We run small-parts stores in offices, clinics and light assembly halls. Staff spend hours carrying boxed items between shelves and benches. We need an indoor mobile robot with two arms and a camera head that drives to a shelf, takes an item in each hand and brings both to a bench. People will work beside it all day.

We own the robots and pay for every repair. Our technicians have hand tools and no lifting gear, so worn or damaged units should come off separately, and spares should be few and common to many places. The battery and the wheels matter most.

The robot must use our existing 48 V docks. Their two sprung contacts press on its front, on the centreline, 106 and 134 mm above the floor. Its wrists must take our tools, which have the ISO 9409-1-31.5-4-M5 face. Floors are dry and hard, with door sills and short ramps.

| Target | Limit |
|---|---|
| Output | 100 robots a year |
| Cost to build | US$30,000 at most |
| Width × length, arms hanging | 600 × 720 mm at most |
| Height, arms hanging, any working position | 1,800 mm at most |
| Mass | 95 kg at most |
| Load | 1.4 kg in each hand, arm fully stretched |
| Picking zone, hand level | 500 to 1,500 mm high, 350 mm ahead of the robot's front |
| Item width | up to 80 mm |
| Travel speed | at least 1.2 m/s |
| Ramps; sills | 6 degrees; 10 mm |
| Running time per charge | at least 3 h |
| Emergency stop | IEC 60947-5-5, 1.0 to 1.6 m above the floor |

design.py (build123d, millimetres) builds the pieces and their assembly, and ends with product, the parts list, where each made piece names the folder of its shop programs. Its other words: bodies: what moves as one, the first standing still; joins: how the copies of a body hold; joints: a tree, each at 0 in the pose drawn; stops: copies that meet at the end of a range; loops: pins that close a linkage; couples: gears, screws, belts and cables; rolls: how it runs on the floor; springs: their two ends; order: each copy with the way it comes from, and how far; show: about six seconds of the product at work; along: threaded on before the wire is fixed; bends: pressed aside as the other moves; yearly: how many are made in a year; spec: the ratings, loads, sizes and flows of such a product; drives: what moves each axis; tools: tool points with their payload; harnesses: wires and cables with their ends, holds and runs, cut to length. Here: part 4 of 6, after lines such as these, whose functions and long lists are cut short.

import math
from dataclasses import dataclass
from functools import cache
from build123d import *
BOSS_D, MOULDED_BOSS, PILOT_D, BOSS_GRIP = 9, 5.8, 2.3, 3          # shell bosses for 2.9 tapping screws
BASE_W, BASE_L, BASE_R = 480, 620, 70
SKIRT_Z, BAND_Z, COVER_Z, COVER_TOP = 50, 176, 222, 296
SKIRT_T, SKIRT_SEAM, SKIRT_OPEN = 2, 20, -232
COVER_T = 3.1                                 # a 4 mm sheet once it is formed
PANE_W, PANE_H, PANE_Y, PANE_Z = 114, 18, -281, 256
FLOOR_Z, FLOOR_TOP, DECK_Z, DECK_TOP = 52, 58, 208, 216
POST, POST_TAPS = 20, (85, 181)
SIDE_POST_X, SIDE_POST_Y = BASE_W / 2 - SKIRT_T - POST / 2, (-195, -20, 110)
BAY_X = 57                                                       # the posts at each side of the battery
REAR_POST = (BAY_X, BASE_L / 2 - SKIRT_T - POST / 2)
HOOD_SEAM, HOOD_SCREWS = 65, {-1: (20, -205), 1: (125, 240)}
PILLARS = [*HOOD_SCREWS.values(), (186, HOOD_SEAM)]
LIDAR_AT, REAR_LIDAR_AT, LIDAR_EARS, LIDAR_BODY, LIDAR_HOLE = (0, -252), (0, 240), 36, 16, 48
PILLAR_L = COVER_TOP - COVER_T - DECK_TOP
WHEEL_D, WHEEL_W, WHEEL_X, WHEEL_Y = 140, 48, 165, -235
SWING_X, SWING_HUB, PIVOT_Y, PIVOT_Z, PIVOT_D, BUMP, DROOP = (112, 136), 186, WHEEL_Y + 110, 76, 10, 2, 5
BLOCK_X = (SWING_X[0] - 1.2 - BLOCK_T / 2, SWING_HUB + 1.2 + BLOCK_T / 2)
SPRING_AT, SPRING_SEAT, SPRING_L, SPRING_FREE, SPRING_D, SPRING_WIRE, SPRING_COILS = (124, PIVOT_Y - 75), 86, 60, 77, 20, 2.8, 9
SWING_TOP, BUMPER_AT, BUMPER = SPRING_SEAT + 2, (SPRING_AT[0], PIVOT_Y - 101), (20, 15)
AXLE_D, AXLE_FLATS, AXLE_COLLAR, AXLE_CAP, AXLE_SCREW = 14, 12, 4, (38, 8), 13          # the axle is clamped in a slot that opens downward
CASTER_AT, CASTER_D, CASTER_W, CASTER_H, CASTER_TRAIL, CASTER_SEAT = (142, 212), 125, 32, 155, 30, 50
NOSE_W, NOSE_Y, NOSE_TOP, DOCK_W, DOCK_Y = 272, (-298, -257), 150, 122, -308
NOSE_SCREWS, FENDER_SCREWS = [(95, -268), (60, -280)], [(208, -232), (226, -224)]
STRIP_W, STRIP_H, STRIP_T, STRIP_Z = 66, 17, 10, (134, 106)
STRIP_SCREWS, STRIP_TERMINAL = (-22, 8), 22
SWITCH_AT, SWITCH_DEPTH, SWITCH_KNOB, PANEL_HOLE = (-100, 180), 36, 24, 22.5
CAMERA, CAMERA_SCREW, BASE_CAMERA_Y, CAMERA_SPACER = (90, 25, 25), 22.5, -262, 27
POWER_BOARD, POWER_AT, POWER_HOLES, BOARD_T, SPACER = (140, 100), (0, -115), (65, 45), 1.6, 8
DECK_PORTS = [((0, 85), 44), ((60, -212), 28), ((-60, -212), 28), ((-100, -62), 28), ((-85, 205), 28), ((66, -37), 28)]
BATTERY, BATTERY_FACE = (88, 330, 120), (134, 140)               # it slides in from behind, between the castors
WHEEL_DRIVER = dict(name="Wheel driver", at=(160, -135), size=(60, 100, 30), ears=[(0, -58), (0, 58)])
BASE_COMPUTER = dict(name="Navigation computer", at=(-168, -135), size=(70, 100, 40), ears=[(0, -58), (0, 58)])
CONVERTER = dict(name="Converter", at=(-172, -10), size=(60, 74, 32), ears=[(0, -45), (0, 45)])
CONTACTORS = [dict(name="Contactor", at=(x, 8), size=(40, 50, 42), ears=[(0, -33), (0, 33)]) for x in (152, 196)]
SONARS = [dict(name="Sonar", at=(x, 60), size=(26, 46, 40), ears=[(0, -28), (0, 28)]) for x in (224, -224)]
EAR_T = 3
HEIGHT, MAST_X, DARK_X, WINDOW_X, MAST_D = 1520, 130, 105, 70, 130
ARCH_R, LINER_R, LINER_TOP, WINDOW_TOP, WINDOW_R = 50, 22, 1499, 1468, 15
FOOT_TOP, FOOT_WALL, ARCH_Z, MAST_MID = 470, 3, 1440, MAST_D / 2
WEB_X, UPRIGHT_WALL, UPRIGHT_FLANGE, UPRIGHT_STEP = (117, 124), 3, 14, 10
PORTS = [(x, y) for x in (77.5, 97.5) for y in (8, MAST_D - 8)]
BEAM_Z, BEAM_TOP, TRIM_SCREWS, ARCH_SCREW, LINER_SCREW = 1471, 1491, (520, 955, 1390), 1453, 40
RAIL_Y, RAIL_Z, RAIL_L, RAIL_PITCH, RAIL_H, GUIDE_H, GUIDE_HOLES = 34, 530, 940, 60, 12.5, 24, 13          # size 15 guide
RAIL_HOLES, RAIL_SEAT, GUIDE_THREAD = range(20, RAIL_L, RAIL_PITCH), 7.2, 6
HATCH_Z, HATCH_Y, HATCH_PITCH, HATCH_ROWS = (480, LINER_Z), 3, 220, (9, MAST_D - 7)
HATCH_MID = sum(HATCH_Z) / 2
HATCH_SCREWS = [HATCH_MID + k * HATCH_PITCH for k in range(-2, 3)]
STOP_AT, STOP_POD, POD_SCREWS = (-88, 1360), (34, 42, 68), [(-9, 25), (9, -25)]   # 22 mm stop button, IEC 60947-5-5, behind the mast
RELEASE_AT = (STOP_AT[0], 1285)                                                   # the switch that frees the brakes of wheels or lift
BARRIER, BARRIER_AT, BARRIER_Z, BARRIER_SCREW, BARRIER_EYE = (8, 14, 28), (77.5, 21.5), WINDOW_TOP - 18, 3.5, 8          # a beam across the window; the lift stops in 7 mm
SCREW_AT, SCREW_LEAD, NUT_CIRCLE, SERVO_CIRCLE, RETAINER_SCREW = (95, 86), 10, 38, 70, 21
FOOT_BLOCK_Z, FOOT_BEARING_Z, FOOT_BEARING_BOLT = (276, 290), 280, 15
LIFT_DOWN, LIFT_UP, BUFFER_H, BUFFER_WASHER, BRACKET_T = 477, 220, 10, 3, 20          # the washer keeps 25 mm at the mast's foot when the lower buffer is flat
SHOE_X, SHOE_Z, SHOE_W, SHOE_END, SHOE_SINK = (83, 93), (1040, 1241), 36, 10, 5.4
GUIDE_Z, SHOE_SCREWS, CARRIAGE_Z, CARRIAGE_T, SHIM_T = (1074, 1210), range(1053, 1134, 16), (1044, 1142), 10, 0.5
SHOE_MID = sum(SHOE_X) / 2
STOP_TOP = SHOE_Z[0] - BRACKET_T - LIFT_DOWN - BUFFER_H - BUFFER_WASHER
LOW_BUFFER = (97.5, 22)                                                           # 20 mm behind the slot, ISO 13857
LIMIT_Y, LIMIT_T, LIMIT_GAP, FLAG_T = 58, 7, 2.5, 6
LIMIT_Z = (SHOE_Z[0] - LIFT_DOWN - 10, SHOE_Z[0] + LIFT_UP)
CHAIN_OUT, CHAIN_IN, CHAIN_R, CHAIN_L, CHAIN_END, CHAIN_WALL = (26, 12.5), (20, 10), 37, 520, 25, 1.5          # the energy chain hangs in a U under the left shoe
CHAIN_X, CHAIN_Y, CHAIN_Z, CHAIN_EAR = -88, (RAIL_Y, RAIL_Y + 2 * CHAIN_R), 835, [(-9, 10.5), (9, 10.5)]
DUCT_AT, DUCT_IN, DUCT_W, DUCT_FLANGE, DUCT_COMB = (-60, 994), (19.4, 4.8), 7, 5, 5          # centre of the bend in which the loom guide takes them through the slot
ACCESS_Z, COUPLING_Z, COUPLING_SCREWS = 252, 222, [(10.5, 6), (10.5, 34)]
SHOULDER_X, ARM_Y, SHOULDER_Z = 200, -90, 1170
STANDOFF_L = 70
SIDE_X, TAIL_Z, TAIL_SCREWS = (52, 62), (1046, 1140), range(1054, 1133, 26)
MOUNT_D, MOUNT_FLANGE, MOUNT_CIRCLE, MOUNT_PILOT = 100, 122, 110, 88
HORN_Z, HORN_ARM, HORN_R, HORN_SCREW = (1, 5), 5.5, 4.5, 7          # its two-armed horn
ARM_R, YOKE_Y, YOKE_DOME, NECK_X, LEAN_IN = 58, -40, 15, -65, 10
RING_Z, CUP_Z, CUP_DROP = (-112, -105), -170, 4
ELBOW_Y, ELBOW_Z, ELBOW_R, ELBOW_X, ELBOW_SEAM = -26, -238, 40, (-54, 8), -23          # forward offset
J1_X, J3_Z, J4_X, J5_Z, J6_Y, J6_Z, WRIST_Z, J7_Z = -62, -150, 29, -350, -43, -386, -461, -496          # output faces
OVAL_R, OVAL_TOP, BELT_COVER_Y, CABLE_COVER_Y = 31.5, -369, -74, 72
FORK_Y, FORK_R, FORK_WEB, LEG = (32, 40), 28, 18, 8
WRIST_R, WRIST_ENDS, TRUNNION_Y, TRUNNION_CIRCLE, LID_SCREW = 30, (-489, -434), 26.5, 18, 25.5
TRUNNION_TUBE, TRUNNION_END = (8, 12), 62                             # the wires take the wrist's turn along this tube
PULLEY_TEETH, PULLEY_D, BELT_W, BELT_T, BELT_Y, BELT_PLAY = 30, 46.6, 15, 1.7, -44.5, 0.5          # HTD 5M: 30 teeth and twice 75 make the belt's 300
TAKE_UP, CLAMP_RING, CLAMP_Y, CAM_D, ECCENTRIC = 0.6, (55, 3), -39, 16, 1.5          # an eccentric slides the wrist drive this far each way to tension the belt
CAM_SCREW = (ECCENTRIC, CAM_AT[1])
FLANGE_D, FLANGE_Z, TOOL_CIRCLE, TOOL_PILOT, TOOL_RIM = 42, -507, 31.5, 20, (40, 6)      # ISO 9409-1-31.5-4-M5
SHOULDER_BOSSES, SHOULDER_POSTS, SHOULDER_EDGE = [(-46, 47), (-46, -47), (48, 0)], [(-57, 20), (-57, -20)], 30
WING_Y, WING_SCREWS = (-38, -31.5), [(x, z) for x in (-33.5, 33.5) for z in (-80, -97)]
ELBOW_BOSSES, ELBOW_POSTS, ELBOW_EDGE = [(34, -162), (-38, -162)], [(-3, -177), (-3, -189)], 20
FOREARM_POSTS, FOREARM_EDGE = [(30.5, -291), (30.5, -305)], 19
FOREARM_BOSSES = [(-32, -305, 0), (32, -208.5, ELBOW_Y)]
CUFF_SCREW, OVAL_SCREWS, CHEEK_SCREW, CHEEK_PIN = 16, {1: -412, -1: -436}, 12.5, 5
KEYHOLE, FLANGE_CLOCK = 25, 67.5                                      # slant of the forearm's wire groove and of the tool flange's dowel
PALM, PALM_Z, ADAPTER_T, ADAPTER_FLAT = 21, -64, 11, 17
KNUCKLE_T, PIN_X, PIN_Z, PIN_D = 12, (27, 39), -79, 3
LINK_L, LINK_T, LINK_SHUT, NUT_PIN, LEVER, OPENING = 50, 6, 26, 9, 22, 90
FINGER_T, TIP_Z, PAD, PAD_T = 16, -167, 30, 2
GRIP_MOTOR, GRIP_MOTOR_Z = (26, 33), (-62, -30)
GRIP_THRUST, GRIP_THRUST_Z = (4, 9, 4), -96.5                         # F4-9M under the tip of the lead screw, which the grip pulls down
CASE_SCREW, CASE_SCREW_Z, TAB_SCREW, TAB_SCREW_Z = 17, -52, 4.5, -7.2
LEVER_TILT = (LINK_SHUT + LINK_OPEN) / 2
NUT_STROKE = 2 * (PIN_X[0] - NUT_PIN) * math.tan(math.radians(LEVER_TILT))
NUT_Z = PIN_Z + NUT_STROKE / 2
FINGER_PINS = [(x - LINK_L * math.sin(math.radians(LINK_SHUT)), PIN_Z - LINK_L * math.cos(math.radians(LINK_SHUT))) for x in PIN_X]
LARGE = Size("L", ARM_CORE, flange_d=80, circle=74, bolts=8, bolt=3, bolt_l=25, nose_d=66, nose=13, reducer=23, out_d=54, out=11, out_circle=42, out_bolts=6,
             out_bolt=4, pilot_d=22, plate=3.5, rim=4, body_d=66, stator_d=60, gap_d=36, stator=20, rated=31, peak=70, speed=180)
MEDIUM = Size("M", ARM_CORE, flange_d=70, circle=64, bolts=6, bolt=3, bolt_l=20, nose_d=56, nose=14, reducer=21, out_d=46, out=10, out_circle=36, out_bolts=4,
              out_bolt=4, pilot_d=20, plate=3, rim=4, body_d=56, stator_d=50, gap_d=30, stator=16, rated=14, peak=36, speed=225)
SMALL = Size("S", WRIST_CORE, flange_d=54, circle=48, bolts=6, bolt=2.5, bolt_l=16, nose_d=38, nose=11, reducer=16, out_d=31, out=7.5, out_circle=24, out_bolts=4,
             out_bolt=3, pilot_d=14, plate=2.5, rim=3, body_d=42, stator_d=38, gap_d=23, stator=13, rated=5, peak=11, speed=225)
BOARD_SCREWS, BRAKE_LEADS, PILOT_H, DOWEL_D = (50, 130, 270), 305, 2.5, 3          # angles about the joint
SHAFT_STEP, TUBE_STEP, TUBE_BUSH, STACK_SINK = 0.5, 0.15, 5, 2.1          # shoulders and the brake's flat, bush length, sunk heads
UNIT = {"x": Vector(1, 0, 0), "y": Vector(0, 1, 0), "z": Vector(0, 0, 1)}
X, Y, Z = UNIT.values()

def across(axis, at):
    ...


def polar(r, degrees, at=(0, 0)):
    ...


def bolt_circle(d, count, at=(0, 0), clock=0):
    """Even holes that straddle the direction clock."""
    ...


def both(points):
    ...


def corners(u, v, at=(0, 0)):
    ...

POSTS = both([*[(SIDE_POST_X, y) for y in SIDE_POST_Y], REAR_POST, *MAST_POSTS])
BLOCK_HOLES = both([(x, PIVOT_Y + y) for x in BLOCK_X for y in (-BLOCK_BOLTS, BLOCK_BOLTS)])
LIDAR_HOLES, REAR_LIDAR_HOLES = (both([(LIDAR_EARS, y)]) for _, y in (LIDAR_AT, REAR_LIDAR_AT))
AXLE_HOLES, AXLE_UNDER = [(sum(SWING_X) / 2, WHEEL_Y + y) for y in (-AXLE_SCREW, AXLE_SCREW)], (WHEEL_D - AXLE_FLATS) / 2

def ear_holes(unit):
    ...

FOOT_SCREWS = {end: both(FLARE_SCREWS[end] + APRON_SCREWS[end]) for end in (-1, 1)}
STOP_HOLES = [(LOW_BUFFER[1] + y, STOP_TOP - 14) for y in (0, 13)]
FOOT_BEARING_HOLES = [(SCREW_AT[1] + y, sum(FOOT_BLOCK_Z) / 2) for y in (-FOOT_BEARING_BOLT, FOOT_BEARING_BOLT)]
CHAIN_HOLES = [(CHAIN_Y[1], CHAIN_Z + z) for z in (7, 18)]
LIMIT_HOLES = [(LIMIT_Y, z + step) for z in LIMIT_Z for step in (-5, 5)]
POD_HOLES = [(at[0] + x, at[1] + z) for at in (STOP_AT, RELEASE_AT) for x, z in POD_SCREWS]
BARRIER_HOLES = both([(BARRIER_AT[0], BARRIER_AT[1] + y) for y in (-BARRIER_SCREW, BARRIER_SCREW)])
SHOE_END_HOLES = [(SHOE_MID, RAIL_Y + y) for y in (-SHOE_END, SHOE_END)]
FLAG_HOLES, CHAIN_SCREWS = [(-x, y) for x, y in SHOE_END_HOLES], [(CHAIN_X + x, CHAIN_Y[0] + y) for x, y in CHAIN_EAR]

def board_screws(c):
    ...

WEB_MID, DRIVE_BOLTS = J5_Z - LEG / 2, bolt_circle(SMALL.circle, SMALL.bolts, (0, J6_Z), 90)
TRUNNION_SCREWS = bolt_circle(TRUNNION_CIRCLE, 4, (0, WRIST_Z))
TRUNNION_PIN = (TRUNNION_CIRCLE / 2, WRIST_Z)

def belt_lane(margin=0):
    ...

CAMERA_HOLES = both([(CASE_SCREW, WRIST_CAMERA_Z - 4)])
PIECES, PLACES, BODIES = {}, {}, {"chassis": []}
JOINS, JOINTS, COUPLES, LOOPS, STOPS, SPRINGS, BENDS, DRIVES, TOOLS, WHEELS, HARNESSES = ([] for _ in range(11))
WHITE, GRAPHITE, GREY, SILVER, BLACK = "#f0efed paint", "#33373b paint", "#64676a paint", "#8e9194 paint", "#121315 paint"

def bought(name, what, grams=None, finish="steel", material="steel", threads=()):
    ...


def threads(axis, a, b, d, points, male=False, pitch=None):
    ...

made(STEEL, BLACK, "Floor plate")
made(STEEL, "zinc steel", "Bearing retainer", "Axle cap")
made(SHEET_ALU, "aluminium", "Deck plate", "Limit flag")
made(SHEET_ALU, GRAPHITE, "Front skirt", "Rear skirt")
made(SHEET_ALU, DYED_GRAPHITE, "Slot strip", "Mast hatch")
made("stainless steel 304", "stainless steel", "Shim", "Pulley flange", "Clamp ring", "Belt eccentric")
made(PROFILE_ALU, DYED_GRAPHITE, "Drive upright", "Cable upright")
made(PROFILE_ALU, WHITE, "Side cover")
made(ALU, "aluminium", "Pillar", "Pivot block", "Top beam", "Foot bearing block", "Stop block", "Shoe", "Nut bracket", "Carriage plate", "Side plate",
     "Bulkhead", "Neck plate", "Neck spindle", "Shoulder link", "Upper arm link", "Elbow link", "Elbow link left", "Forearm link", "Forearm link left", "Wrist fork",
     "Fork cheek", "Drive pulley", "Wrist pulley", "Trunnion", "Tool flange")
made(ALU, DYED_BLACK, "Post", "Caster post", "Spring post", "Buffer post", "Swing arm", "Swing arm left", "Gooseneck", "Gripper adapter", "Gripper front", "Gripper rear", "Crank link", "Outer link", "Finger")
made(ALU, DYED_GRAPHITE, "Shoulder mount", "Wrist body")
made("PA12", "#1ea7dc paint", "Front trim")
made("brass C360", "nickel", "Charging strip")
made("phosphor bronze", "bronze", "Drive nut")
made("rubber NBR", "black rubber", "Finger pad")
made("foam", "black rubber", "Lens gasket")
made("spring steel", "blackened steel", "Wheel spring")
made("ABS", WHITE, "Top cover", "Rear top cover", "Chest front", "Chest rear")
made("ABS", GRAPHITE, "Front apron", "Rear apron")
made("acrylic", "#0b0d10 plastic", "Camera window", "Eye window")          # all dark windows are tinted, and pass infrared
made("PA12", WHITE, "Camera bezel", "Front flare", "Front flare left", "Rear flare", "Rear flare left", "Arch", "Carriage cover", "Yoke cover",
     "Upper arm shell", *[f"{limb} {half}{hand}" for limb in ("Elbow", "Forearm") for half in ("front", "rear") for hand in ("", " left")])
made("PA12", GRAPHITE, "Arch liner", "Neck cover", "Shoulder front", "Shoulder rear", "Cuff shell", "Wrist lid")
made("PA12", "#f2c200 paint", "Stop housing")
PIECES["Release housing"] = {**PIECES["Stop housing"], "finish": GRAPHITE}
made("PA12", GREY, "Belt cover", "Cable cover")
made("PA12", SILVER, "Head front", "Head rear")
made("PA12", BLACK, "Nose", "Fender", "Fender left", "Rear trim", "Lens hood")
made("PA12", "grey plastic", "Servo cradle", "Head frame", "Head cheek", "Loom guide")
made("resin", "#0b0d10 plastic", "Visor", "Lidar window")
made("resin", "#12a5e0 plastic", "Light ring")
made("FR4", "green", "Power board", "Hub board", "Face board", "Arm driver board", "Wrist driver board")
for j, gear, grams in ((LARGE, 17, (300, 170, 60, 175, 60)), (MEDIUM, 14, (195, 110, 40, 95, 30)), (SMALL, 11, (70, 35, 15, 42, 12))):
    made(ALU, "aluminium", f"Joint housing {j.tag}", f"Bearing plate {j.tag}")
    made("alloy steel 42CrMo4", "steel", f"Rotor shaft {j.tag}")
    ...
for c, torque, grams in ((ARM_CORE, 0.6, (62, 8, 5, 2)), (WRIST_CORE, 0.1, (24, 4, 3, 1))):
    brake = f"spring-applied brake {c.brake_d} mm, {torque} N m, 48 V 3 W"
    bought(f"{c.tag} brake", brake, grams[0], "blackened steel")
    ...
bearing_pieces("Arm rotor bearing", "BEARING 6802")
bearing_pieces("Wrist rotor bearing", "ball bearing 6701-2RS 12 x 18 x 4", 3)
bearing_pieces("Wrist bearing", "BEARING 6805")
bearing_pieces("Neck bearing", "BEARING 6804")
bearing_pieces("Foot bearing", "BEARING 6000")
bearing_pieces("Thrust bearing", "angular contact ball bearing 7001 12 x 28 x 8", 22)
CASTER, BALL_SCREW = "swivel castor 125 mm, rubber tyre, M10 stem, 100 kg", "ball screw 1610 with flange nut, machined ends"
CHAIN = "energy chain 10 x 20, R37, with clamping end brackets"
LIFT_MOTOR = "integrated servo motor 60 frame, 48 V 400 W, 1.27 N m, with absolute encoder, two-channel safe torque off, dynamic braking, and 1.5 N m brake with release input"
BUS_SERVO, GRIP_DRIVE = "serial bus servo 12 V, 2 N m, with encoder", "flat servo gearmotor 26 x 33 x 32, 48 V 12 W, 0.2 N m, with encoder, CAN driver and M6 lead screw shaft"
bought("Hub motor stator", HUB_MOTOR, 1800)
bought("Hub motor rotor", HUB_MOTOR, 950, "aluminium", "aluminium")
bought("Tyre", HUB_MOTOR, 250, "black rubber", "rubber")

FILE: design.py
bought("Caster stem", CASTER, 170, "zinc steel", threads=threads("z", CASTER_H, CASTER_H + 18, 10, [(0, 0)], True))
bought("Caster fork", CASTER, 330, "zinc steel")
bought("Caster wheel", CASTER, 300, "black plastic", "PA6")
bought("Pivot bush", "flanged plain bearing 10 x 14 x 16, sintered bronze", 10, "bronze", "sintered bronze")
bought("Wheel buffer", "rubber buffer 20 x 15, 70 Shore A, M6 stud", 12, "black rubber", "rubber", threads("z", 0, -12, 6, [(0, 0)], True))
bought("Battery", "lithium battery pack 48 V 20 Ah in a drawer case, with BMS protection that reports current and temperatures on isolated CAN", 7500, GRAPHITE, "aluminium")
bought("Wheel driver", "two-channel servo driver 48 V 15 A, CAN, with two-channel safe torque off, brake chopper, and two brake outputs with release input", 280, BLACK, "aluminium")
bought("Navigation computer", "fanless computer 12 V 15 W, with inertial sensor and CAN", 380, BLACK, "aluminium")
bought("Main computer", "fanless vision computer 12 V 25 W, with Wi-Fi and CAN", 480, BLACK, "aluminium")
bought("Converter", "DC converter 48 V to 12 V 120 W", 290, "aluminium", "aluminium")
bought("Contactor", "DC contactor 80 V 50 A, coil 12 V 3 W, with mirror contact", 190, "black plastic", "PBT-GF30")
bought("Lidar", "lidar scanner 360 degrees, 12 V 2 W", 150, "black plastic", "PC")
bought("Sonar", "ultrasonic range sensor 12 V, 3 m, 70 degree cone", 30, "black plastic", "ABS")
bought("Lidar spacer", "spacer 4.3 x 8 x 13", 1.3, "aluminium", "aluminium")
bought("Lidar nut", "ISO4032 M4")
bought("Depth camera", "stereo depth camera 90 x 25 x 25, 5 V 2 W", 75, BLACK, "aluminium", threads("z", -CAMERA[2] / 2, 8 - CAMERA[2] / 2, 3, both([(CAMERA_SCREW, 0)])))
bought("Wrist camera", "stereo camera 75 x 20 x 25 with its own depth processor and H.265 coder, multidrop Ethernet 10BASE-T1S, 48 V 2 W", 48, BLACK, "aluminium", threads("y", PALM, PALM + 8, 3, CAMERA_HOLES))
bought("Stop button", "emergency stop button 22 mm, two normally closed contacts, twist release", 45, "#c8201a plastic", "PA6", threads("z", 0, -14, 22, [(0, 0)], True, 1))
bought("Release switch", "selector switch 22 mm, 60 V DC 1 A, three positions, sprung to the middle", 40, "black plastic", "PA6", threads("z", 0, -14, 22, [(0, 0)], True, 1))
for part, what, grams in (("sensor", "retro-reflective safety light barrier, type 2, 12 V, PNP output and test input", 12), ("reflector", "prism reflector for a light barrier", 4)):
    bought(f"Barrier {part}", what, grams, "black plastic", "ABS", threads("z", 0, -6, 3, [(0, -BARRIER_SCREW), (0, BARRIER_SCREW)]))
bought("Main switch", "battery isolator switch 60 V DC 50 A, M22 neck", 120, "black plastic", "PA6", threads("z", 0, 11, 22, [(0, 0)], True, 1))
bought("Panel nut", "panel nut M22 x 1", 3, "black plastic", "PA6", threads("z", 0, 5, 22, [(0, 0)], pitch=1))
bought("Board spacer", "spacer 3.2 x 6 x 8", 0.3, "white plastic", "PA6")
bought("Terminal sleeve", "spacer 4.3 x 8 x 5", 1.5, "brass", "brass")
bought("Camera spacer", "spacer 3.2 x 8 x 27", 3, "aluminium", "aluminium")
bought("Large grommet", "grommet for a 44 mm hole", 5, "black rubber", "rubber")
bought("Small grommet", "grommet for a 28 mm hole", 3, "black rubber", "rubber")
bought("Standoff", "standoff M3 x 70 with a thread-forming stud", 5, "aluminium", "aluminium",
       threads("z", 0, -8, 2.9, [(0, 0)], True, -1.1) + threads("z", STANDOFF_L, STANDOFF_L - 10, 3, [(0, 0)]))
bought("Tie mount", "adhesive cable tie mount 9.5 x 9.5", 0.2, "white plastic", "PA6")
bought("Rail", "profile rail size 15, 940 long", 1180)
bought("Guide block", "profile rail block size 15", 150, threads=threads("z", GUIDE_H, GUIDE_H - GUIDE_THREAD, 4, corners(GUIDE_HOLES, GUIDE_HOLES)))
bought("Ball screw", BALL_SCREW, 1750, threads=threads("z", BEAM_TOP - 1, BEAM_TOP + 11, 12, [(0, 0)], True, 1))
bought("Ball nut", BALL_SCREW, 200)
bought("Bearing nut", "self-locking bearing nut M12 x 1", 14, "blackened steel", threads=threads("z", 0, 8, 12, [(0, 0)], pitch=1))
bought("Coupling", "clamping jaw coupling 32 x 40, bores 14 and 10", 70, "aluminium", "aluminium", threads("x", 0.6, 10, 4, COUPLING_SCREWS))
bought("Lift motor", LIFT_MOTOR, 1450, BLACK, "aluminium")
bought("Lift motor rotor", LIFT_MOTOR, 400)
bought("Buffer", "rubber buffer 15 x 10, M4 stud", 4, "black rubber", "rubber", threads("z", 0, -8, 4, [(0, 0)], True))
bought("Buffer washer", "thick washer 4.3 x 15 x 3", 1.3, "aluminium", "aluminium")
for name in ("Energy chain", "Moving chain leg"):
    bought(name, CHAIN, 40, "black plastic", "PA6")
    PIECES[name]["flexible"] = True
bought("Moving chain end", CHAIN, 9, "black plastic", "PA6")
bought("Fixed chain end", CHAIN, 12, "black plastic", "PA6", threads("x", -WEB_X[0] - CHAIN_X, 7 - WEB_X[0] - CHAIN_X, 3, [(0, z - CHAIN_Z) for _, z in CHAIN_HOLES]))
bought("Limit switch", "flat inductive limit switch 12 V, two-wire, senses any metal at 4 mm", 10, "#d9781e plastic", "PBT-GF30", threads("x", 0, -LIMIT_T, 3, [(0, -5), (0, 5)]))
bought("Head bush", "plain bearing 5 x 8 x 6, sintered bronze", 1.3, "bronze", "sintered bronze")
bought("Head servo", BUS_SERVO, 62, "black plastic", "aluminium")
bought("Head servo output", BUS_SERVO, 8, threads=threads("z", HORN_Z[1], HORN_Z[0], 3, [(0, -HORN_SCREW), (0, HORN_SCREW)]))
SLIP_RING = "capsule slip ring 7 mm, 8 ways, 60 V 1.5 A, with two twisted pairs"
bought("Slip ring case", SLIP_RING, 2, "black plastic", "PC")
bought("Slip ring core", SLIP_RING, 1, "black plastic", "PC")
bought("Wrist belt", "toothed belt HTD 300-5M-15", 16, "black rubber", "rubber CR")
bought("Trunnion bush", f"flanged insulating bush for a bore of {TRUNNION_TUBE[0]} mm, cut to length", 0.3, "white plastic", "PA6")
bought("Gripper motor", GRIP_DRIVE, 90)
for part in ("shaft", "housing"):
    bought(f"Grip bearing {part} washer", "thrust ball bearing F4-9M 4 x 9 x 4", 0.6)
bought("Gripper lead screw", GRIP_DRIVE, 20, threads=threads("z", GRIP_MOTOR_Z[0] - 1, GRIP_THRUST_Z + GRIP_THRUST[2], 6, [(0, 0)], True))

# Screws that go into metal carry a locking patch, which names and joins leave out
FASTENERS = {"Cap screw": "ISO4762 M", "Button screw": "ISO7380 M", "Countersunk screw": "ISO10642 M", "Set screw": "ISO4026 M", "Tapping screw": "TAPPING ", "Pin": "ISO2338 "}
CAP, BUTTON, SUNK, GRUB, TAPPING, PIN = FASTENERS


# =====================================================================================================================
# Places, joints and the order of assembly
# =====================================================================================================================
HERE = Location()


def numbers(vector):
    return [round(v, 3) + 0 for v in vector]


def point(frame, *xyz):
    return numbers((frame * Pos(*xyz)).position)


def heading(frame, way):
    return (frame * Pos(way)).position - frame.position


def facing(origin, z_dir, x_dir=None):
    return Location(Plane(origin, x_dir=x_dir, z_dir=z_dir))


def put(piece, place=HERE, body="chassis"):
    """Adds a copy and gives its name."""
    PLACES.setdefault(piece, []).append(place)
    BODIES.setdefault(body, []).append(name := f"{piece}-{len(PLACES[piece])}")
    return name


def step(names, way, travel, frame=HERE):
    return {"put": [names] if isinstance(names, str) else list(names), "from": numbers(heading(frame, way)), "travel": travel}


def path(names, *moves):
    """A way in of several moves, given from the place outward."""
    return {"put": [names] if isinstance(names, str) else list(names), "path": [numbers(move) for move in moves]}


def group(name, steps, way, travel, frame=HERE):
    """Built on the bench, then put in as one."""
    return [{"group": name, "steps": steps}, step("@" + name, way, travel, frame)]


def fastener(kind, d, length):
    size = f"{FASTENERS[kind]}{d:g}x{length:g}"
    bought(name := f"{kind} {size.split()[1]}", size)
    return name


def screws(kind, d, length, way, at, points, body="chassis", frame=HERE, sunk=0):
    """Screws whose heads bear at that place along the axis and look that way, as "+z". sunk: the depth of their counterbore."""
    out = UNIT[way[1]] * (1 if way[0] == "+" else -1)
    return step([put(fastener(kind, d, length), frame * facing(across(way[1], at).from_local_coords(p), out), body) for p in points], out, length + sunk + 1, frame)


def sided(s, axis):
    return ("+" if s > 0 else "-") + axis


def bearing(name, place, fixed, turning, housing, shaft, seated="press"):
    """seated: how the outer ring is joined to its housing, or None if it floats."""
    rings = put(f"{name} inner ring", place, turning), put(f"{name} outer ring", place, fixed)
    JOINS.append([rings[0], shaft, "press"])
    if seated:
        JOINS.append([rings[1], housing, seated])
    return rings


def hinge(name, on, moves, frame, limits=None, **more):
    """About the frame's z axis."""
    JOINTS.append({"name": name, "type": "hinge", "on": on, "moves": moves, "at": point(frame, 0, 0, 0), "axis": numbers(heading(frame, Z)), **({"range": limits} if limits else {}), **more})


def boxed(unit, z):
    name = put(unit["name"], Pos(*unit["at"], z))
    return [step(name, Z, 60), screws(CAP, 4, 10, "+z", z + EAR_T, ear_holes(unit))]

def wheel_unit(s, side):
    arm, wheel, fork, roller = (f"{side} {name}" for name in ("swing arm", "wheel", "caster fork", "caster wheel"))
    hub, pivot = facing((s * WHEEL_X, WHEEL_Y, WHEEL_D / 2), Z, s * X), (PIVOT_Y, PIVOT_Z)
    spring_at, bump_at = ((s * x, y) for x, y in (SPRING_AT, BUMPER_AT))
    swing = put("Swing arm" if s > 0 else "Swing arm left", HERE, arm)
    bushes = [put("Pivot bush", facing((s * x, *pivot), s * out * X), arm) for x, out in ((SWING_X[0], -1), (SWING_HUB, 1))]
    motor = put("Hub motor stator", hub, arm), put("Hub motor rotor", hub, wheel), put("Tyre", hub, wheel)
    cap = put("Axle cap", Pos(s * sum(SWING_X) / 2, WHEEL_Y, AXLE_UNDER), arm)
    blocks = [put("Pivot block", Pos(s * x, PIVOT_Y, 0)) for x in BLOCK_X]
    pin = put(fastener(PIN, PIVOT_D, 100), facing((s * (sum(BLOCK_X) / 2 - 50), *pivot), s * X))
    spring = put("Wheel spring", Pos(*spring_at, SPRING_SEAT))
    posts, bump = [put("Spring post", Pos(*spring_at, 0)), put("Buffer post", Pos(*bump_at, 0))], put("Wheel buffer", facing((*bump_at, SWING_TOP + BUMPER[1]), -Z))
    caster_at = Pos(s * CASTER_AT[0], CASTER_AT[1], 0)
    roller_at = caster_at * Pos(0, CASTER_TRAIL, CASTER_D / 2)
    leg, caster = put("Caster post", caster_at), (put("Caster stem", caster_at), put("Caster fork", caster_at, fork), put("Caster wheel", roller_at, roller))
    JOINS.extend([b, swing, "press"] for b in bushes)
    JOINS.append([cap, motor[0], "clamp"])
    BENDS.append([bump, swing])
    hinge(f"{side} suspension", "chassis", arm, facing((s * WHEEL_X, *pivot), X), [-BUMP, DROOP])
    hinge(wheel, arm, wheel, facing(hub.position, X))
    hinge(f"{side} caster swivel", "chassis", fork, caster_at * Pos(0, 0, 90))
    hinge(roller, fork, roller, facing(roller_at.position, X))
    # The spring carries 160 N of the wheel's 185 to 245 and pushes it down into a dip. The buffer takes the rest, which steadies the mast, and gives on a sill.
    STOPS.extend([{"joint": f"{side} suspension", "at": -BUMP, "between": [swing, bump]}, {"joint": f"{side} suspension", "at": DROOP, "between": [swing, "Floor plate-1"]}])
    SPRINGS.append({"copy": spring, "from": ["chassis", [*spring_at, SPRING_SEAT + SPRING_L]], "to": [arm, [*spring_at, SPRING_SEAT]]})
    DRIVES.append({"joint": wheel, "by": list(motor[:2]), "rated": 6, "peak": 16, "speed": 1230, "brake": True})
    WHEELS.extend([[wheel, motor[2]], [roller, caster[2]]])
    on_floor = [*group(arm, [{"put": [swing]}, step(bushes[0], -s * X, 20), step(bushes[1], s * X, 20), step(motor, -Z, 30), step(cap, -Z, 10),
                             screws(CAP, 5, 20, "-z", AXLE_UNDER - AXLE_CAP[1], [(s * x, y) for x, y in AXLE_HOLES], arm)], Z, 90),
                step(blocks, Z, 40), screws(CAP, 6, 16, "-z", FLOOR_Z, [h for h in BLOCK_HOLES if s * h[0] > 0]), step(pin, s * X, 110),
                screws(GRUB, 5, 8, "+z", PIVOT_Z + PIVOT_D / 2 + 8, [(s * x, PIVOT_Y) for x in BLOCK_X]), step(spring, Z, 10)]
    under_deck = [step([*posts, leg], -Z, 20), screws(CAP, 6, 16, "+z", DECK_TOP, [spring_at, bump_at]), screws(CAP, 10, 25, "+z", DECK_TOP, [(s * CASTER_AT[0], CASTER_AT[1])]),
                  step(bump, -Z, 15)]
    return on_floor, under_deck, step(caster, -Z, 25)


def close_upright(s, piece, row, *moves):
    frame = HERE if s > 0 else Pos(0, 0, 2 * HATCH_MID) * Rot(0, 180, 0)
    return [path(put(piece, frame), *[heading(frame, move) for move in moves]), screws(SUNK, 3, 8, "-x", WINDOW_X, [(row, z) for z in HATCH_SCREWS], frame=frame)]


def upright_unit(s):
    rail = facing((s * WEB_X[0], RAIL_Y, RAIL_Z), -s * X, Z)
    steps = [{"put": [put("Drive upright" if s > 0 else "Cable upright")]},
             step(put("Rail", rail), -s * X, 50), screws(CAP, 4, 14, "+z", RAIL_SEAT, [(x, 0) for x in RAIL_HOLES], frame=rail)]          # before the lower stop, whose washer would bar its way
    if s > 0:
        steps += [step(put("Foot bearing block"), -Z, 80), screws(SUNK, 5, 16, "+x", WEB_X[1], FOOT_BEARING_HOLES),
                  *group("lower stop", [{"put": [put("Stop block")]}, step(put("Buffer washer", Pos(*LOW_BUFFER, STOP_TOP)), Z, 10),
                                        step(put("Buffer", Pos(*LOW_BUFFER, STOP_TOP + BUFFER_WASHER)), Z, 10)], -X, 50),
                  screws(SUNK, 5, 16, "+x", WEB_X[1], STOP_HOLES)]
    else:
        switches = [put("Limit switch", Pos(-WEB_X[0], LIMIT_Y, z) * Rot(0, 0, 180)) for z in LIMIT_Z]
        steps += [step(put("Fixed chain end", Pos(CHAIN_X, CHAIN_Y[1], CHAIN_Z)), X, 50), step(switches, X, 50), screws(SUNK, 3, 12, "-x", -WEB_X[1], CHAIN_HOLES + LIMIT_HOLES)]
    if s < 0:
        steps.append(step(put("Energy chain", Pos(CHAIN_X, 0, 0)), X, 50))
    steps += close_upright(s, "Slot strip", HATCH_ROWS[0], -20 * X)
    return [*group("drive upright" if s > 0 else "cable upright", steps, Z, 60), screws(CAP, 6, 25, "-z", DECK_Z, [(s * x, y) for x, y in PORTS])]


def base():
    floor, units = put("Floor plate"), [wheel_unit(1, "right"), wheel_unit(-1, "left")]
    posts = [put("Post", Pos(x, y, 0) * Rot(0, 0, 90 if y == REAR_POST[1] else 0)) for x, y in POSTS]
    motor_at, coupling_at = Pos(*SCREW_AT, DECK_Z), Pos(*SCREW_AT, COUPLING_Z)
    motor, coupling = (put("Lift motor", motor_at), put("Lift motor rotor", motor_at, "lift screw")), put("Coupling", coupling_at, "lift screw")
    # The order puts both of the coupling's screws in at once; the upper stays loose until the ball screw is in
    JOINS.extend([[coupling, motor[1], "clamp"], [coupling, "Ball screw-1", "clamp"]])
    DRIVES.append({"joint": "lift", "by": list(motor), "rated": 700, "peak": 2000, "speed": 150, "brake": True})
    lidar_z, board_z, camera_holes = FLOOR_TOP + PILLAR_L, DECK_TOP + SPACER, both([(CAMERA_SCREW, BASE_CAMERA_Y)])
    deck = [{"put": [put("Deck plate")]}, *units[0][1], *units[1][1], step(motor, -Z, 40), screws(CAP, 5, 14, "-z", DECK_Z - 8, bolt_circle(SERVO_CIRCLE, 4, SCREW_AT)),
            step(coupling, Z, 25), screws(CAP, 4, 12, "-x", -4, COUPLING_SCREWS, "lift screw", coupling_at, 10),
            step([put("Large grommet" if d > 30 else "Small grommet", Pos(*at, DECK_Z)) for at, d in DECK_PORTS], Z, 15),
            step([put("Camera spacer", Pos(*at, DECK_TOP)) for at in camera_holes], Z, 10),
            step(put("Depth camera", Pos(0, BASE_CAMERA_Y, DECK_TOP + CAMERA_SPACER + CAMERA[2] / 2)), Z, 20), screws(CAP, 3, 40, "-z", DECK_Z, camera_holes),
            step([put("Sonar", facing((*unit["at"], DECK_Z), -Z, unit["at"][0] * X)) for unit in SONARS], -Z, 20),
            screws(CAP, 4, 10, "-z", DECK_Z - EAR_T, [h for unit in SONARS for h in ear_holes(unit)]),
            step([put("Pillar", Pos(*at, DECK_TOP)) for at in both(PILLARS)], Z, 10), screws(CAP, 4, 16, "-z", DECK_Z, both(PILLARS)), *upright_unit(1), *upright_unit(-1),
            units[0][2], units[1][2]]
    nose, window = put("Nose"), put("Lidar window")
    JOINS.append([window, nose, "glue"])
    return [{"put": [floor]}, *units[0][0], *units[1][0], step(posts, Z, 20), screws(CAP, 6, 16, "-z", FLOOR_Z, POSTS),
            *group("nose", [{"put": [nose]}, step([put("Charging strip", Pos(0, DOCK_Y - 2, z)) for z in STRIP_Z], -Y, 15),
                            step([put("Terminal sleeve", facing((STRIP_TERMINAL, NOSE_Y[0] + 3, z), -Y)) for z in STRIP_Z], Y, 10),
                            screws(CAP, 4, 10, "+y", NOSE_Y[0] + 3, [(x, z) for x in (*STRIP_SCREWS, STRIP_TERMINAL) for z in STRIP_Z]), step(window, Z, 10)], -Y, 80),
            step([put("Fender"), put("Fender left")], -Y, 60), screws(TAPPING, 2.9, 13, "-z", FLOOR_Z, both(NOSE_SCREWS + FENDER_SCREWS)),
            step([put("Pillar", Pos(*at, FLOOR_TOP)) for at in LIDAR_HOLES], Z, 20), screws(CAP, 4, 16, "-z", FLOOR_Z, LIDAR_HOLES),
            step(put("Lidar", Pos(*LIDAR_AT, lidar_z)), Z, 50), screws(CAP, 4, 10, "+z", lidar_z + EAR_T, LIDAR_HOLES),
            *group("deck", deck, Z, 220), screws(CAP, 6, 16, "+z", DECK_TOP, POSTS),
            *boxed(WHEEL_DRIVER, DECK_TOP), *boxed(BASE_COMPUTER, DECK_TOP), *boxed(CONVERTER, DECK_TOP),
            *[s for unit in CONTACTORS for s in boxed(unit, DECK_TOP)], step([put("Board spacer", Pos(*at, DECK_TOP)) for at in corners(*POWER_HOLES, POWER_AT)], Z, 10),
            step(put("Power board", Pos(*POWER_AT, board_z)), Z, 30), screws(CAP, 3, 16, "+z", board_z + BOARD_T, corners(*POWER_HOLES, POWER_AT))]


def hood(end):
    """One half. It slides in between the pillars and the side covers, and two screws hold it."""
    which, under = "Front" if end < 0 else "Rear", COVER_TOP - COVER_T
    cover = put("Top cover" if end < 0 else "Rear top cover")
    if end < 0:
        bezel, window = put("Camera bezel"), put("Camera window", facing((0, PANE_Y - 2, PANE_Z), -Y, X))
        JOINS.extend([[bezel, cover, "glue"], [window, bezel, "glue"]])
        fittings = [step(bezel, -Z, 70), step(window, -Y, 35)]
    else:
        ears = under - LIDAR_BODY
        fittings = [screws(BUTTON, 4, 25, "+z", COVER_TOP, REAR_LIDAR_HOLES), step([put("Lidar spacer", Pos(*at, ears + EAR_T)) for at in REAR_LIDAR_HOLES], -Z, 25),
                    step(put("Lidar", Pos(*REAR_LIDAR_AT, ears) * Rot(0, 0, 180)), -Z, 45), step([put("Lidar nut", facing((*at, ears), -Z)) for at in REAR_LIDAR_HOLES], -Z, 10)]
    steps = [{"put": [cover]}, *fittings, step(put(f"{which} apron"), Z, 30), *[step(put(f"{which} flare{hand}"), s * X, 80) for s, hand in ((1, ""), (-1, " left"))],
             screws(TAPPING, 2.9, 9.5, "-z", under, FOOT_SCREWS[end])]
    return [*group(f"{which.lower()} hood", steps, end * Y, 380), screws(BUTTON, 4, 10, "+z", COVER_TOP, both([HOOD_SCREWS[end]]), sunk=10)]


def close_mast():
    steps = []
    for name, control, at in (("Stop", "Stop button", STOP_AT), ("Release", "Release switch", RELEASE_AT)):
        face = facing((at[0], MAST_D + STOP_POD[1], at[1]), Y, Z)
        pod = [{"put": [put(f"{name} housing", Pos(0, 0, at[1] - STOP_AT[1]))]}, step(put(control, face), Y, 45), step(put("Panel nut", face * facing((0, 0, -3), -Z)), -Y, 45)]
        steps += group(name.lower(), pod, Y, 20)
    return [*steps, screws(CAP, 3, 10, "+y", MAST_D + 4, POD_HOLES), *[s for way in (1, -1) for s in close_upright(way, "Mast hatch", HATCH_ROWS[1], -2 * X, 15 * Y, -10 * X, 150 * Y)]]


def close_base():
    """The battery comes out backward after four screws, and its lead is long enough to be unplugged outside."""
    panel = facing((SWITCH_AT[0], BASE_L / 2 - SKIRT_T, SWITCH_AT[1]), Y, X)
    rear = [{"put": [put("Rear skirt")]}, step(put("Main switch", panel), -Y, 30), step(put("Panel nut", panel * Pos(0, 0, SKIRT_T)), Y, 30)]
    return [*group("rear skirt", rear, Y, 300), step(put("Battery", Pos(0, BASE_L / 2, FLOOR_TOP)), Y, BATTERY[1] + 10),
            screws(BUTTON, 4, 16, "+y", BASE_L / 2 + EAR_T, both([(BAY_X, z) for z in POST_TAPS])), step(put("Front skirt"), -Y, 340),
            *[screws(BUTTON, 4, 10, sided(s, "x"), s * BASE_W / 2, [(y, z) for y in SIDE_POST_Y for z in POST_TAPS]) for s in (1, -1)], *hood(1), *hood(-1)]


def lift():
    shoes = []
    for s in (1, -1):
        frame = Pos(0, RAIL_Y, 0) * Rot(0, 0, 90 - 90 * s)
        shoes += [*[step(put(piece, frame, "chest"), s * X, 10) for piece in ("Shim", "Shoe")], screws(CAP, 4, 16, "+x", SHOE_X[1] - SHOE_SINK, [(0, z) for z in SHOE_SCREWS], "chest", frame, 6),
                  step([put("Guide block", facing((s * WEB_X[0], RAIL_Y, z), -s * X, Z), "chest") for z in GUIDE_Z], s * X, 10),
                  screws(CAP, 4, 10, "-x", SHOE_X[0] + SHOE_SINK, [h for z in GUIDE_Z for h in corners(GUIDE_HOLES, GUIDE_HOLES, (0, z))], "chest", frame, 6)]
    nut_z = SHOE_Z[0] - BRACKET_T
    drive = put("Ball screw", Pos(*SCREW_AT, 0), "lift screw"), put("Ball nut", Pos(*SCREW_AT, nut_z), "chest")
    foot = bearing("Foot bearing", Pos(*SCREW_AT, FOOT_BEARING_Z), "chassis", "lift screw", "Foot bearing block-1", drive[0], seated=None)
    carriage = [{"put": [put("Carriage plate", HERE, "chest")]}, *shoes, step([put("Nut bracket", HERE, "chest"), put("Limit flag", HERE, "chest")], -Z, 20),
                screws(CAP, 5, 20, "-z", nut_z + 10, SHOE_END_HOLES, "chest"), step(put("Loom guide", HERE, "chest"), -Z, 20),
                screws(CAP, 5, 20, "-z", SHOE_Z[0] - FLAG_T - DUCT_FLANGE, FLAG_HOLES, "chest"),
                step([put("Moving chain end", Pos(CHAIN_X, CHAIN_Y[0], DUCT_AT[1] - CHAIN_END), "chest"), put("Moving chain leg", Pos(CHAIN_X, 0, 0), "chest")], -Z, 20),
                screws(TAPPING, 2.9, 13, "-z", DUCT_AT[1] - 4, CHAIN_SCREWS, "chest"),
                step(drive, -Z, 500), screws(CAP, 5, 20, "-z", nut_z - 10, bolt_circle(NUT_CIRCLE, 4, SCREW_AT), "chest"), step(foot, -Z, 50)]
    liner, beam = put("Arch liner"), put("Top beam")
    buffers = [put("Buffer", facing((*at, BEAM_Z), -Z)) for at in both([(SHOE_MID, RAIL_Y)])]
    barrier = [put(f"Barrier {part}", facing((s * BARRIER_AT[0], BARRIER_AT[1], BEAM_Z), Z, -s * X)) for s, part in ((-1, "sensor"), (1, "reflector"))]
    thrust = [bearing("Thrust bearing", Pos(*SCREW_AT, BEAM_TOP - 15.8 + z), "chassis", "lift screw", beam, drive[0]) for z in (0, 8)]
    # In the lower part of the stroke the arms must be bent or spread; the controller keeps them off the base.
    JOINTS.append({"name": "lift", "type": "slide", "on": "chassis", "moves": "chest", "at": [0, RAIL_Y, SHOULDER_Z], "axis": [0, 0, 1], "range": [-LIFT_DOWN, LIFT_UP],
                   "after": {"right elbow bend": -90, "left elbow bend": 90}})
    hinge("lift screw", "chassis", "lift screw", Pos(*SCREW_AT, BEAM_Z))
    COUPLES.append({"follows": "lift screw", "drive": "lift", "ratio": -360 / SCREW_LEAD, "between": list(drive), "unit": True})
    STOPS.extend([{"joint": "lift", "at": -LIFT_DOWN, "between": ["Nut bracket-1", "Buffer-1"]}, {"joint": "lift", "at": LIFT_UP, "between": ["Shoe-1", buffers[0]]}])
    mast_head = [{"put": [beam]}, *[step(rings, Z, 35) for rings in thrust], step(put("Bearing retainer", Pos(*SCREW_AT, BEAM_TOP + 0.2)), Z, 20),
                 screws(CAP, 4, 12, "+z", BEAM_TOP + 4.2, [(SCREW_AT[0], SCREW_AT[1] + s * RETAINER_SCREW) for s in (1, -1)]),
                 step(liner, -Z, 40), screws(SUNK, 3, 8, "-z", WINDOW_TOP, both([(LINER_SCREW, MAST_MID)])), step(buffers, -Z, 10),
                 step(barrier, -Z, 20), screws(CAP, 3, 25, "+z", BEAM_TOP, BARRIER_HOLES)]
    # The mast head goes on the screw under the press, by its inner rings, with the screw's foot on the anvil. Then all is lowered into the mast as one.
    carriage += [*group("mast head", mast_head, Z, 60), step(put("Bearing nut", Pos(*SCREW_AT, BEAM_TOP + 0.2), "lift screw"), Z, 20)]
    return [*group("carriage", carriage, Z, 1240), screws(CAP, 5, 30, "+z", BEAM_TOP, both(PORTS)), step(put("Arch"), Z, 90),
            *[s for frame in (HERE, Pos(0, MAST_D, 0) * Rot(0, 0, 180))
              for s in (step(put("Side cover", frame), X, 40, frame), screws(SUNK, 4, 12, "+x", MAST_X, [(MAST_MID, z) for z in (*TRIM_SCREWS, ARCH_SCREW)], frame=frame))]]


def cartridge(j, name, fixed, out, on, moves, limits, driven=None, slip_ring=False):
    """One joint. fixed and out are the frames of its housing and of its output. Gives the steps that build it, and its copies."""
    c, rotor = j.core, f"{name} rotor"
    at = lambda z, frame=fixed: frame * Pos(0, 0, z)
    housing, stator, plate = (put(f"{piece} {j.tag}", fixed, on) for piece in ("Joint housing", "Stator", "Bearing plate"))
    shaft, magnets = put(f"Rotor shaft {j.tag}", fixed, rotor), put(f"Rotor {j.tag}", fixed, rotor)
    rear = bearing(f"{c.tag} rotor bearing", at(j.brake_z + 1), on, rotor, housing, shaft, seated="glue")
    front = bearing(f"{c.tag} rotor bearing", at(j.hub_z), on, rotor, plate, shaft, seated="glue")
    seal = put(f"{c.tag} shaft seal", at(-j.reducer - 1.5), on)
    brake = put(f"{c.tag} brake", at(j.brake_z), on), put(f"{c.tag} brake disc", at(j.brake_z), rotor)
    reducer = put(f"Reducer flexspline {j.tag}", fixed, on), put(f"Reducer output {j.tag}", out, moves), put(f"Wave generator {j.tag}", fixed, rotor)
    tube, dowel = put(f"Wire tube {j.tag}", out, moves), put(fastener(PIN, DOWEL_D, 8), out * Pos(j.out_circle / 2, 0, -4), moves)
    rings = put(f"{c.tag} motor encoder ring", at(j.rings_z), rotor), put(f"{c.tag} output encoder ring", at(j.rings_z, out), moves)
    board, steady = put(f"{c.tag} driver board", at(j.board_z) * Rot(180, 0, 0), on), put(f"{c.tag} tube bush", at(j.rings_z - 2.5), rotor)
    lining = [put("Slip ring case", out, moves), put("Slip ring core", fixed, on)] if slip_ring else [put(f"Wire bush {j.tag}", out, moves)]
    JOINS.extend([[stator, housing, "glue"], [magnets, shaft, "glue"], [seal, plate, "press"], [steady, shaft, "press"], [reducer[2], shaft, "press"],
                  [rings[0], shaft, "press"], [tube, reducer[1], "press"], [rings[1], tube, "press"], [lining[0], tube, "glue"], [dowel, reducer[1], "press"]])
    hinge(name, on, moves, fixed, limits)
    hinge(rotor, on, rotor, at(j.stator_z))
    COUPLES.append({"follows": rotor, "drive": name, "ratio": 101, "between": [reducer[2], reducer[1]], "unit": True})          # 100 + 1, as the flexspline is held
    DRIVES.append({"joint": driven or name, "by": [stator, magnets], "rated": j.rated, "peak": j.peak, "speed": j.speed, "brake": True})
    # Both bearings are pressed on by their inner rings. Housing and plate slide over the outer rings and are bonded, and the seal goes in last.
    spindle = [{"put": [shaft]}, step(magnets, Z, 45, fixed), step(steady, -Z, 10, fixed), step(rear, -Z, 25, fixed), step(front, Z, 25, fixed)]
    steps = [{"put": [housing]}, step(stator, Z, 30, fixed), *group(rotor, spindle, Z, 55, fixed), step(plate, Z, 25, fixed), step(seal, Z, 18, fixed),
             step(brake, -Z, 25, fixed), screws(CAP, c.screw, c.brake_screw, "-z", j.brake_z + 4 - c.brake_screw, both([(c.brake_circle / 2, 0)]), on, fixed),
             step(rings[0], -Z, 12, fixed), step(reducer, Z, 20, fixed), screws(CAP, 2, 8 if j is SMALL else 10, "-z", j.rim_z + STACK_SINK, j.stack_screws, on, fixed, 3),
             step([tube, dowel], Z, 85, fixed), step(rings[1], -Z, 12, fixed), step(board, -Z, 12, fixed),
             step(lining, -Z, 85, fixed), screws(CAP, c.screw, 6, "-z", j.board_z - BOARD_T, board_screws(c), on, fixed)]
    return dict(size=j, name=name, frame=fixed, out=out, on=on, moves=moves, steps=steps, board=board, stator=stator, brake=brake[0], lining=lining)


def bolt_in(joint, from_rear=True, aside=None, clamp=None):
    """Puts a cartridge in its link and bolts it. aside: it comes in sideways, then drops into its pilot. clamp: a ring beyond the link, which takes longer bolts."""
    j, frame = joint["size"], joint["frame"]
    steps = group(joint["name"], joint["steps"], -Z if from_rear else Z, 85, frame)
    if aside:
        steps[1] = path(steps[1]["put"], heading(frame, -Z) * (j.nose + 4.5), heading(frame, -X) * aside)
    if clamp:
        steps.append(step(clamp, Z, 10, frame))
    return [*steps, screws(CAP, j.bolt, 20 if clamp else j.bolt_l, *(("-z", j.rim_z) if from_rear else ("+z", -j.nose)), bolt_circle(j.circle, j.bolts), joint["on"], frame)]


def bolt_on(joint, grip, sunk=8):
    """The screws of the link that a joint turns."""
    j = joint["size"]
    return screws(CAP, j.out_bolt, grip + 2 * j.out_bolt, "+z", grip, bolt_circle(j.out_circle, j.out_bolts), joint["moves"], joint["out"], sunk)


def close_shell(front, rear, body, frame, seam_screws, posts, post_y, *detour):
    return [path(rear, *detour, 110 * Y), screws(CAP, 3, 10, "+y", post_y + 4, posts, body, frame), step(front, -Y, 110),
            *[screws(TAPPING, 2.9, 9.5, "+y", y + BOSS_GRIP, [(x, z) for x, z, at in seam_screws if at == y], body, frame) for y in sorted({s[2] for s in seam_screws})]]


def gripper(side, frame, hand):
    nut_body, screw_body, grip = f"{side} gripper nut", f"{side} gripper screw", f"{side} grip"
    adapter, dowel = put("Gripper adapter", frame, hand), put(fastener(PIN, 5, 12), frame * Pos(TOOL_CIRCLE / 2, 0, -7), hand)
    rear, front, camera = put("Gripper rear", frame, hand), put("Gripper front", frame * Rot(0, 0, 180), hand), put("Wrist camera", frame, hand)
    motor, nut = (put("Gripper motor", frame, hand), put("Gripper lead screw", frame, screw_body)), put("Drive nut", frame * Pos(0, 0, NUT_Z), nut_body)
    pin = lambda f, x, z, length, body: put(fastener(PIN, PIN_D, length), f * facing((x, -length / 2, z), Y), body)
    nut_pins = [pin(frame, x, z, 12, nut_body) for x, z in both([(NUT_PIN, NUT_Z)])]
    case_pins = [pin(frame, x, z, 2 * KNUCKLE_T, hand) for x, z in both([(x, PIN_Z) for x in PIN_X])]
    thrust = [put(f"Grip bearing {part} washer", frame * Pos(0, 0, GRIP_THRUST_Z), body) for part, body in (("shaft", screw_body), ("housing", hand))]
    JOINS.extend([[dowel, adapter, "press"], [thrust[0], motor[1], "press"], *[[p, nut, "press"] for p in nut_pins], *[[p, rear, "press"] for p in case_pins]])
    JOINTS.append({"name": grip, "type": "slide", "on": hand, "moves": nut_body, "at": point(frame, 0, 0, NUT_Z), "axis": [0, 0, -1], "range": [0, round(NUT_STROKE, 1)]})
    hinge(screw_body, hand, screw_body, frame * Pos(0, 0, GRIP_MOTOR_Z[0]))
    COUPLES.append({"follows": screw_body, "drive": grip, "ratio": 360, "between": [motor[1], nut]})
    DRIVES.append({"joint": grip, "by": list(motor), "rated": 200, "peak": 350, "speed": 10})
    fingers, links, pads = [], [], []
    for k, f in enumerate((frame, frame * Rot(0, 0, 180)), 1):
        crank, rocker, tip = (f"{side} {name} {k}" for name in ("crank", "rocker", "finger"))
        pair = [put(piece, f * Pos(x, 0, PIN_Z) * Rot(0, LINK_SHUT, 0), body) for piece, x, body in (("Crank link", PIN_X[0], crank), ("Outer link", PIN_X[1], rocker))]
        finger, pins = put("Finger", f, tip), [pin(f, x, z, FINGER_T, tip) for x, z in FINGER_PINS]
        pads.append(put("Finger pad", f * facing((PAD_T, 0, TIP_Z + PAD / 2), -X, Z), tip))
        JOINS.extend([[pads[-1], finger, "glue"], *[[p, finger, "press"] for p in pins]])
        axis = numbers(heading(f, Y))
        hinge(crank, hand, crank, f * facing((PIN_X[0], 0, PIN_Z), Y))
        hinge(rocker, hand, rocker, f * facing((PIN_X[1], 0, PIN_Z), Y))
        hinge(tip, crank, tip, f * facing((FINGER_PINS[0][0], 0, FINGER_PINS[0][1]), Y))
        slot = Vector(math.cos(math.radians(LEVER_TILT)), 0, -math.sin(math.radians(LEVER_TILT)))
        LOOPS.extend([{"between": [crank, nut_body], "type": "slot", "at": point(f, NUT_PIN, 0, NUT_Z), "axis": axis, "along": numbers(heading(f, slot))},
                      {"between": [rocker, tip], "at": point(f, FINGER_PINS[1][0], 0, FINGER_PINS[1][1]), "axis": axis}])
        fingers += group(tip, [{"put": [finger]}, step(pads[-1], -X, 5, f), step(pair, Z, 15, f), step(pins, Y, 18, f)], slot, 12, f)
    TOOLS.append({"on": pads[0], "at": point(frame, 0, 0, TIP_Z + PAD / 2), "payload_kg": 1.4})
    works = [{"put": list(motor)}, *group(nut_body, [{"put": [nut]}, step(nut_pins, Y, 14)], -Z, 35), step(thrust, -Z, 8), *fingers]
    half = [{"put": [rear]}, step(camera, Y, 10), screws(CAP, 3, 16, "-y", PALM - 10, CAMERA_HOLES, hand, frame), step(case_pins, -Y, 14), *group(f"{side} gripper works", works, -Y, 30)]
    steps = [*group(f"{side} adapter", [{"put": [adapter]}, step(dowel, Z, 10)], -Z, 15), screws(CAP, 5, 20, "-z", -ADAPTER_T, bolt_circle(TOOL_CIRCLE, 4), hand, frame),
             *group(f"{side} gripper", half, Y, 40), screws(SUNK, 3, 8, "+y", PALM, both([(TAB_SCREW, TAB_SCREW_Z)]), hand, frame), step(front, -Y, 30),
             screws(SUNK, 3, 8, "-y", -PALM, both([(TAB_SCREW, TAB_SCREW_Z)]), hand, frame), screws(CAP, 3, 16, "+y", 10, both([(CASE_SCREW, CASE_SCREW_Z)]), hand, frame)]
    return steps, dict(frame=frame, motor=motor[0], camera=camera, group=f"@{side} gripper")

def arm(s, side):
    """Gives the steps of its shoulder joint, those of the rest, and what the wiring needs to know. Sides are as seen from the front."""
    base_frame, hand_of = Pos(s * SHOULDER_X, ARM_Y, SHOULDER_Z), "" if s > 0 else " left"
    shoulder, upper, elbow, fore, fork, pulley, wrist, hand = (f"{side} {b}" for b in ("shoulder", "upper arm", "elbow", "forearm", "fork", "pulley", "wrist", "hand"))
    frame = lambda x, y, z, z_dir, x_dir: base_frame * facing((s * x, y, z), z_dir, x_dir)
    flip = lambda spots: [(s * p[0], *p[1:]) for p in spots]
    signed = lambda a, b: sorted((s * a, s * b))
    out = s * X
    j1 = cartridge(LARGE, f"{side} shoulder pitch", frame(J1_X, 0, 0, out, -Z), frame(J1_X, 0, 0, out, Y), "chest", shoulder, [-178, 178])
    j2 = cartridge(LARGE, f"{side} shoulder roll", frame(0, YOKE_Y, 0, -Y, -out), frame(0, YOKE_Y, 0, -Y, Z), shoulder, upper, signed(-LEAN_IN, 180 + LEAN_IN))
    j3 = cartridge(MEDIUM, f"{side} arm roll", frame(0, 0, J3_Z, -Z, -Y), frame(0, 0, J3_Z, -Z, out), upper, elbow, [-178, 178])
    j4 = cartridge(MEDIUM, f"{side} elbow bend", frame(J4_X, ELBOW_Y, ELBOW_Z, out, Z), frame(J4_X, ELBOW_Y, ELBOW_Z, out, (0, *polar(1, 90 + KEYHOLE))), elbow, fore, signed(-135, 70))
    j5 = cartridge(SMALL, f"{side} forearm roll", frame(0, 0, J5_Z, -Z, out), frame(0, 0, J5_Z, -Z, X), fore, fork, [-178, 178])
    j6 = cartridge(SMALL, f"{side} wrist drive", frame(0, J6_Y, J6_Z, -Y, Z), frame(0, J6_Y, J6_Z, -Y, Z), fork, pulley, None, f"{side} wrist bend")
    hinge(f"{side} wrist bend", fork, wrist, frame(0, 0, WRIST_Z, -Y, Z), [-128, 128])          # the belt gives the wrist drive the same range
    j7 = cartridge(SMALL, f"{side} tool roll", frame(0, 0, J7_Z, -Z, Y), frame(0, 0, J7_Z, -Z, (*polar(1, FLANGE_CLOCK), 0)), wrist, hand, None, slip_ring=True)          # without end
    place = lambda piece, body: put(piece, base_frame, body)
    turned_over = base_frame * Rot(0, 90 - 90 * s, 0)
    fork_piece, cheek, body = place("Wrist fork", fork), place("Fork cheek", fork), place("Wrist body", wrist)
    driver, follower, belt, trunnion = place("Drive pulley", pulley), place("Wrist pulley", wrist), place("Wrist belt", fork), place("Trunnion", wrist)
    rings = [bearing("Wrist bearing", frame(0, way * FORK_Y[1], WRIST_Z, -way * Y, Z), fork, wrist, leg, hub) for way, leg, hub in ((-1, fork_piece, follower), (1, cheek, trunnion))]
    COUPLES.append({"follows": j6["name"], "drive": f"{side} wrist bend", "between": [driver, follower], "belt": belt})
    flanges = [put("Pulley flange", frame(0, y, J6_Z, way * Y, Z), pulley) for way, y in zip((1, -1), belt_lane(BELT_PLAY))]
    liner = put("Trunnion bush", frame(0, TRUNNION_END, WRIST_Z, -Y, Z), wrist)
    JOINS.extend([*[[flange, driver, "glue"] for flange in flanges], [liner, trunnion, "glue"]])
    cup, cup_trim, yoke, yoke_trim = (place(piece, upper) for piece in ("Upper arm shell", "Rear trim", "Yoke cover", "Front trim"))
    JOINS.extend([[cup_trim, cup, "glue"], [yoke_trim, yoke, "glue"]])
    hand_steps, tool = gripper(side, base_frame * Pos(0, 0, FLANGE_Z), hand)
    mount = [*group(f"{side} shoulder mount", [{"put": [put("Shoulder mount", j1["frame"], "chest")]}, *bolt_in(j1)], out, 30),
             screws(CAP, 5, 16, sided(s, "x"), s * (SIDE_X[1] + 8), bolt_circle(MOUNT_CIRCLE, 6, (ARM_Y, SHOULDER_Z), 90), "chest")]
    elbow_screws = bolt_on(j3, LEG, 120)
    links = dict(shoulder=put("Shoulder link", turned_over, shoulder), upper=place("Upper arm link", upper), elbow=place("Elbow link" + hand_of, elbow),
                 forearm=place("Forearm link" + hand_of, fore), fork=fork_piece, cheek=cheek, wrist=body, liner=liner, elbow_screw=elbow_screws["put"][-1])
    back, back_screws, face, seam_screws = close_shell(put("Shoulder front", turned_over, shoulder), put("Shoulder rear", turned_over, shoulder), shoulder, turned_over,
                                                       [(x, z, 0) for x, z in SHOULDER_BOSSES], SHOULDER_POSTS, SHOULDER_EDGE)
    cheek_pins = screws(PIN, DOWEL_D, 8, "+y", FORK_Y[0] - 4, both([(CHEEK_PIN, WEB_MID)]), fork, base_frame)
    pulley_pin = screws(PIN, DOWEL_D, 8, "-y", 4 - TRUNNION_Y, [TRUNNION_PIN], wrist, base_frame)
    JOINS.extend([pin, owner, "press"] for pins, owner in ((cheek_pins, fork_piece), (pulley_pin, body)) for pin in pins["put"])
    # Pulley and trunnion are pressed into their bearings on the bench, with a sleeve behind the inner ring. The wrist then slides on to the pulley's hub, and the trunnion comes in with the cheek.
    steps = [step(links["shoulder"], out, 15), bolt_on(j1, 8), *bolt_in(j2), face,
             *group(upper, [{"put": [links["upper"]]}, *bolt_in(j3, aside=80)], -Y, 15), bolt_on(j2, 4),
             step(links["elbow"], -Z, 15), elbow_screws,
             {"group": f"{side} cup", "steps": [{"put": [cup]}, step(cup_trim, -Z, 10)]}, path(f"@{side} cup", -CUP_DROP * Z, 100 * Y),
             *group(f"{side} yoke", [{"put": [yoke]}, step(yoke_trim, -Z, 10)], -Y, 30), screws(TAPPING, 2.9, 16, "+y", WING_Y[1] + BOSS_GRIP, WING_SCREWS, upper, base_frame),
             *bolt_in(j4, from_rear=False),
             *group(fore, [{"put": [links["forearm"]]}, *bolt_in(j5, aside=60)], out, 15), bolt_on(j4, 4),
             *group(fork, [{"put": [fork_piece]}, step(rings[0], -Y, 12), step(follower, -Y, 25), cheek_pins], -Z, 15),
             bolt_on(j5, 4), *bolt_in(j6, clamp=place("Clamp ring", fork)),
             *group(wrist, [{"put": [body]}, pulley_pin, *bolt_in(j7, from_rear=False), step(place("Tool flange", hand), -Z, 15), bolt_on(j7, 4)], Y, 70),
             screws(CAP, 3, 25, "-y", -46.5, TRUNNION_SCREWS, wrist, base_frame),
             *group(pulley, [{"put": [driver]}, step(flanges[0], Y, 5), step(belt, -Y, 20), step(flanges[1], -Y, 5)], -Y, 25), bolt_on(j6, 10),
             step(place("Belt eccentric", fork), -Y, 25), screws(CAP, 4, 10, "-y", -FORK_Y[1] - CLAMP_RING[1], [CAM_SCREW], fork, base_frame),
             *group(f"{side} cheek", [{"put": [cheek]}, step(rings[1], Y, 12), step(trunnion, Y, 20)], Y, 15), screws(CAP, 4, 16, "+y", FORK_Y[1], both([(CHEEK_SCREW, WEB_MID)]), fork, base_frame, 25),
             step(liner, Y, 40), screws(CAP, 3, 20, "+y", FORK_Y[1] + 1.5, TRUNNION_SCREWS, wrist, base_frame), *hand_steps,
             step(place("Wrist lid", wrist), X, 65), screws(CAP, 2.5, 6, "+z", WRIST_ENDS[1] + 1.6, both([(LID_SCREW, 0)]), wrist, base_frame, 5)]
    for f in (base_frame, base_frame * Rot(0, 0, 180)):
        steps += [step(put("Cuff shell", f, fork), X, 50, f), screws(CAP, 3, 10, "+x", FORK_WEB + 4, both([(CUFF_SCREW, WEB_MID)]), fork, f, 25)]
    steps += [step(place("Belt cover", fork), -Y, 40), step(place("Cable cover", fork), Y, 25),
              *[screws(SUNK, 3, 8, sided(way, "x"), way * OVAL_R, both([(sum(FORK_Y) / 2, z)]), fork, base_frame) for way, z in OVAL_SCREWS.items()],
              back, back_screws, seam_screws,
              *close_shell(place("Elbow front" + hand_of, elbow), place("Elbow rear" + hand_of, elbow), elbow, base_frame,
                           flip([(x, z, 0) for x, z in ELBOW_BOSSES]), flip(ELBOW_POSTS), ELBOW_EDGE),
              *close_shell(place("Forearm front" + hand_of, fore), place("Forearm rear" + hand_of, fore), fore, base_frame,
                           flip(FOREARM_BOSSES), flip(FOREARM_POSTS), FOREARM_EDGE, 6 * Y, 3 * out)]
    return mount, steps, dict(side=side, sign=s, frame=base_frame, joints=[j1, j2, j3, j4, j5, j6, j7], tool=tool, links=links)
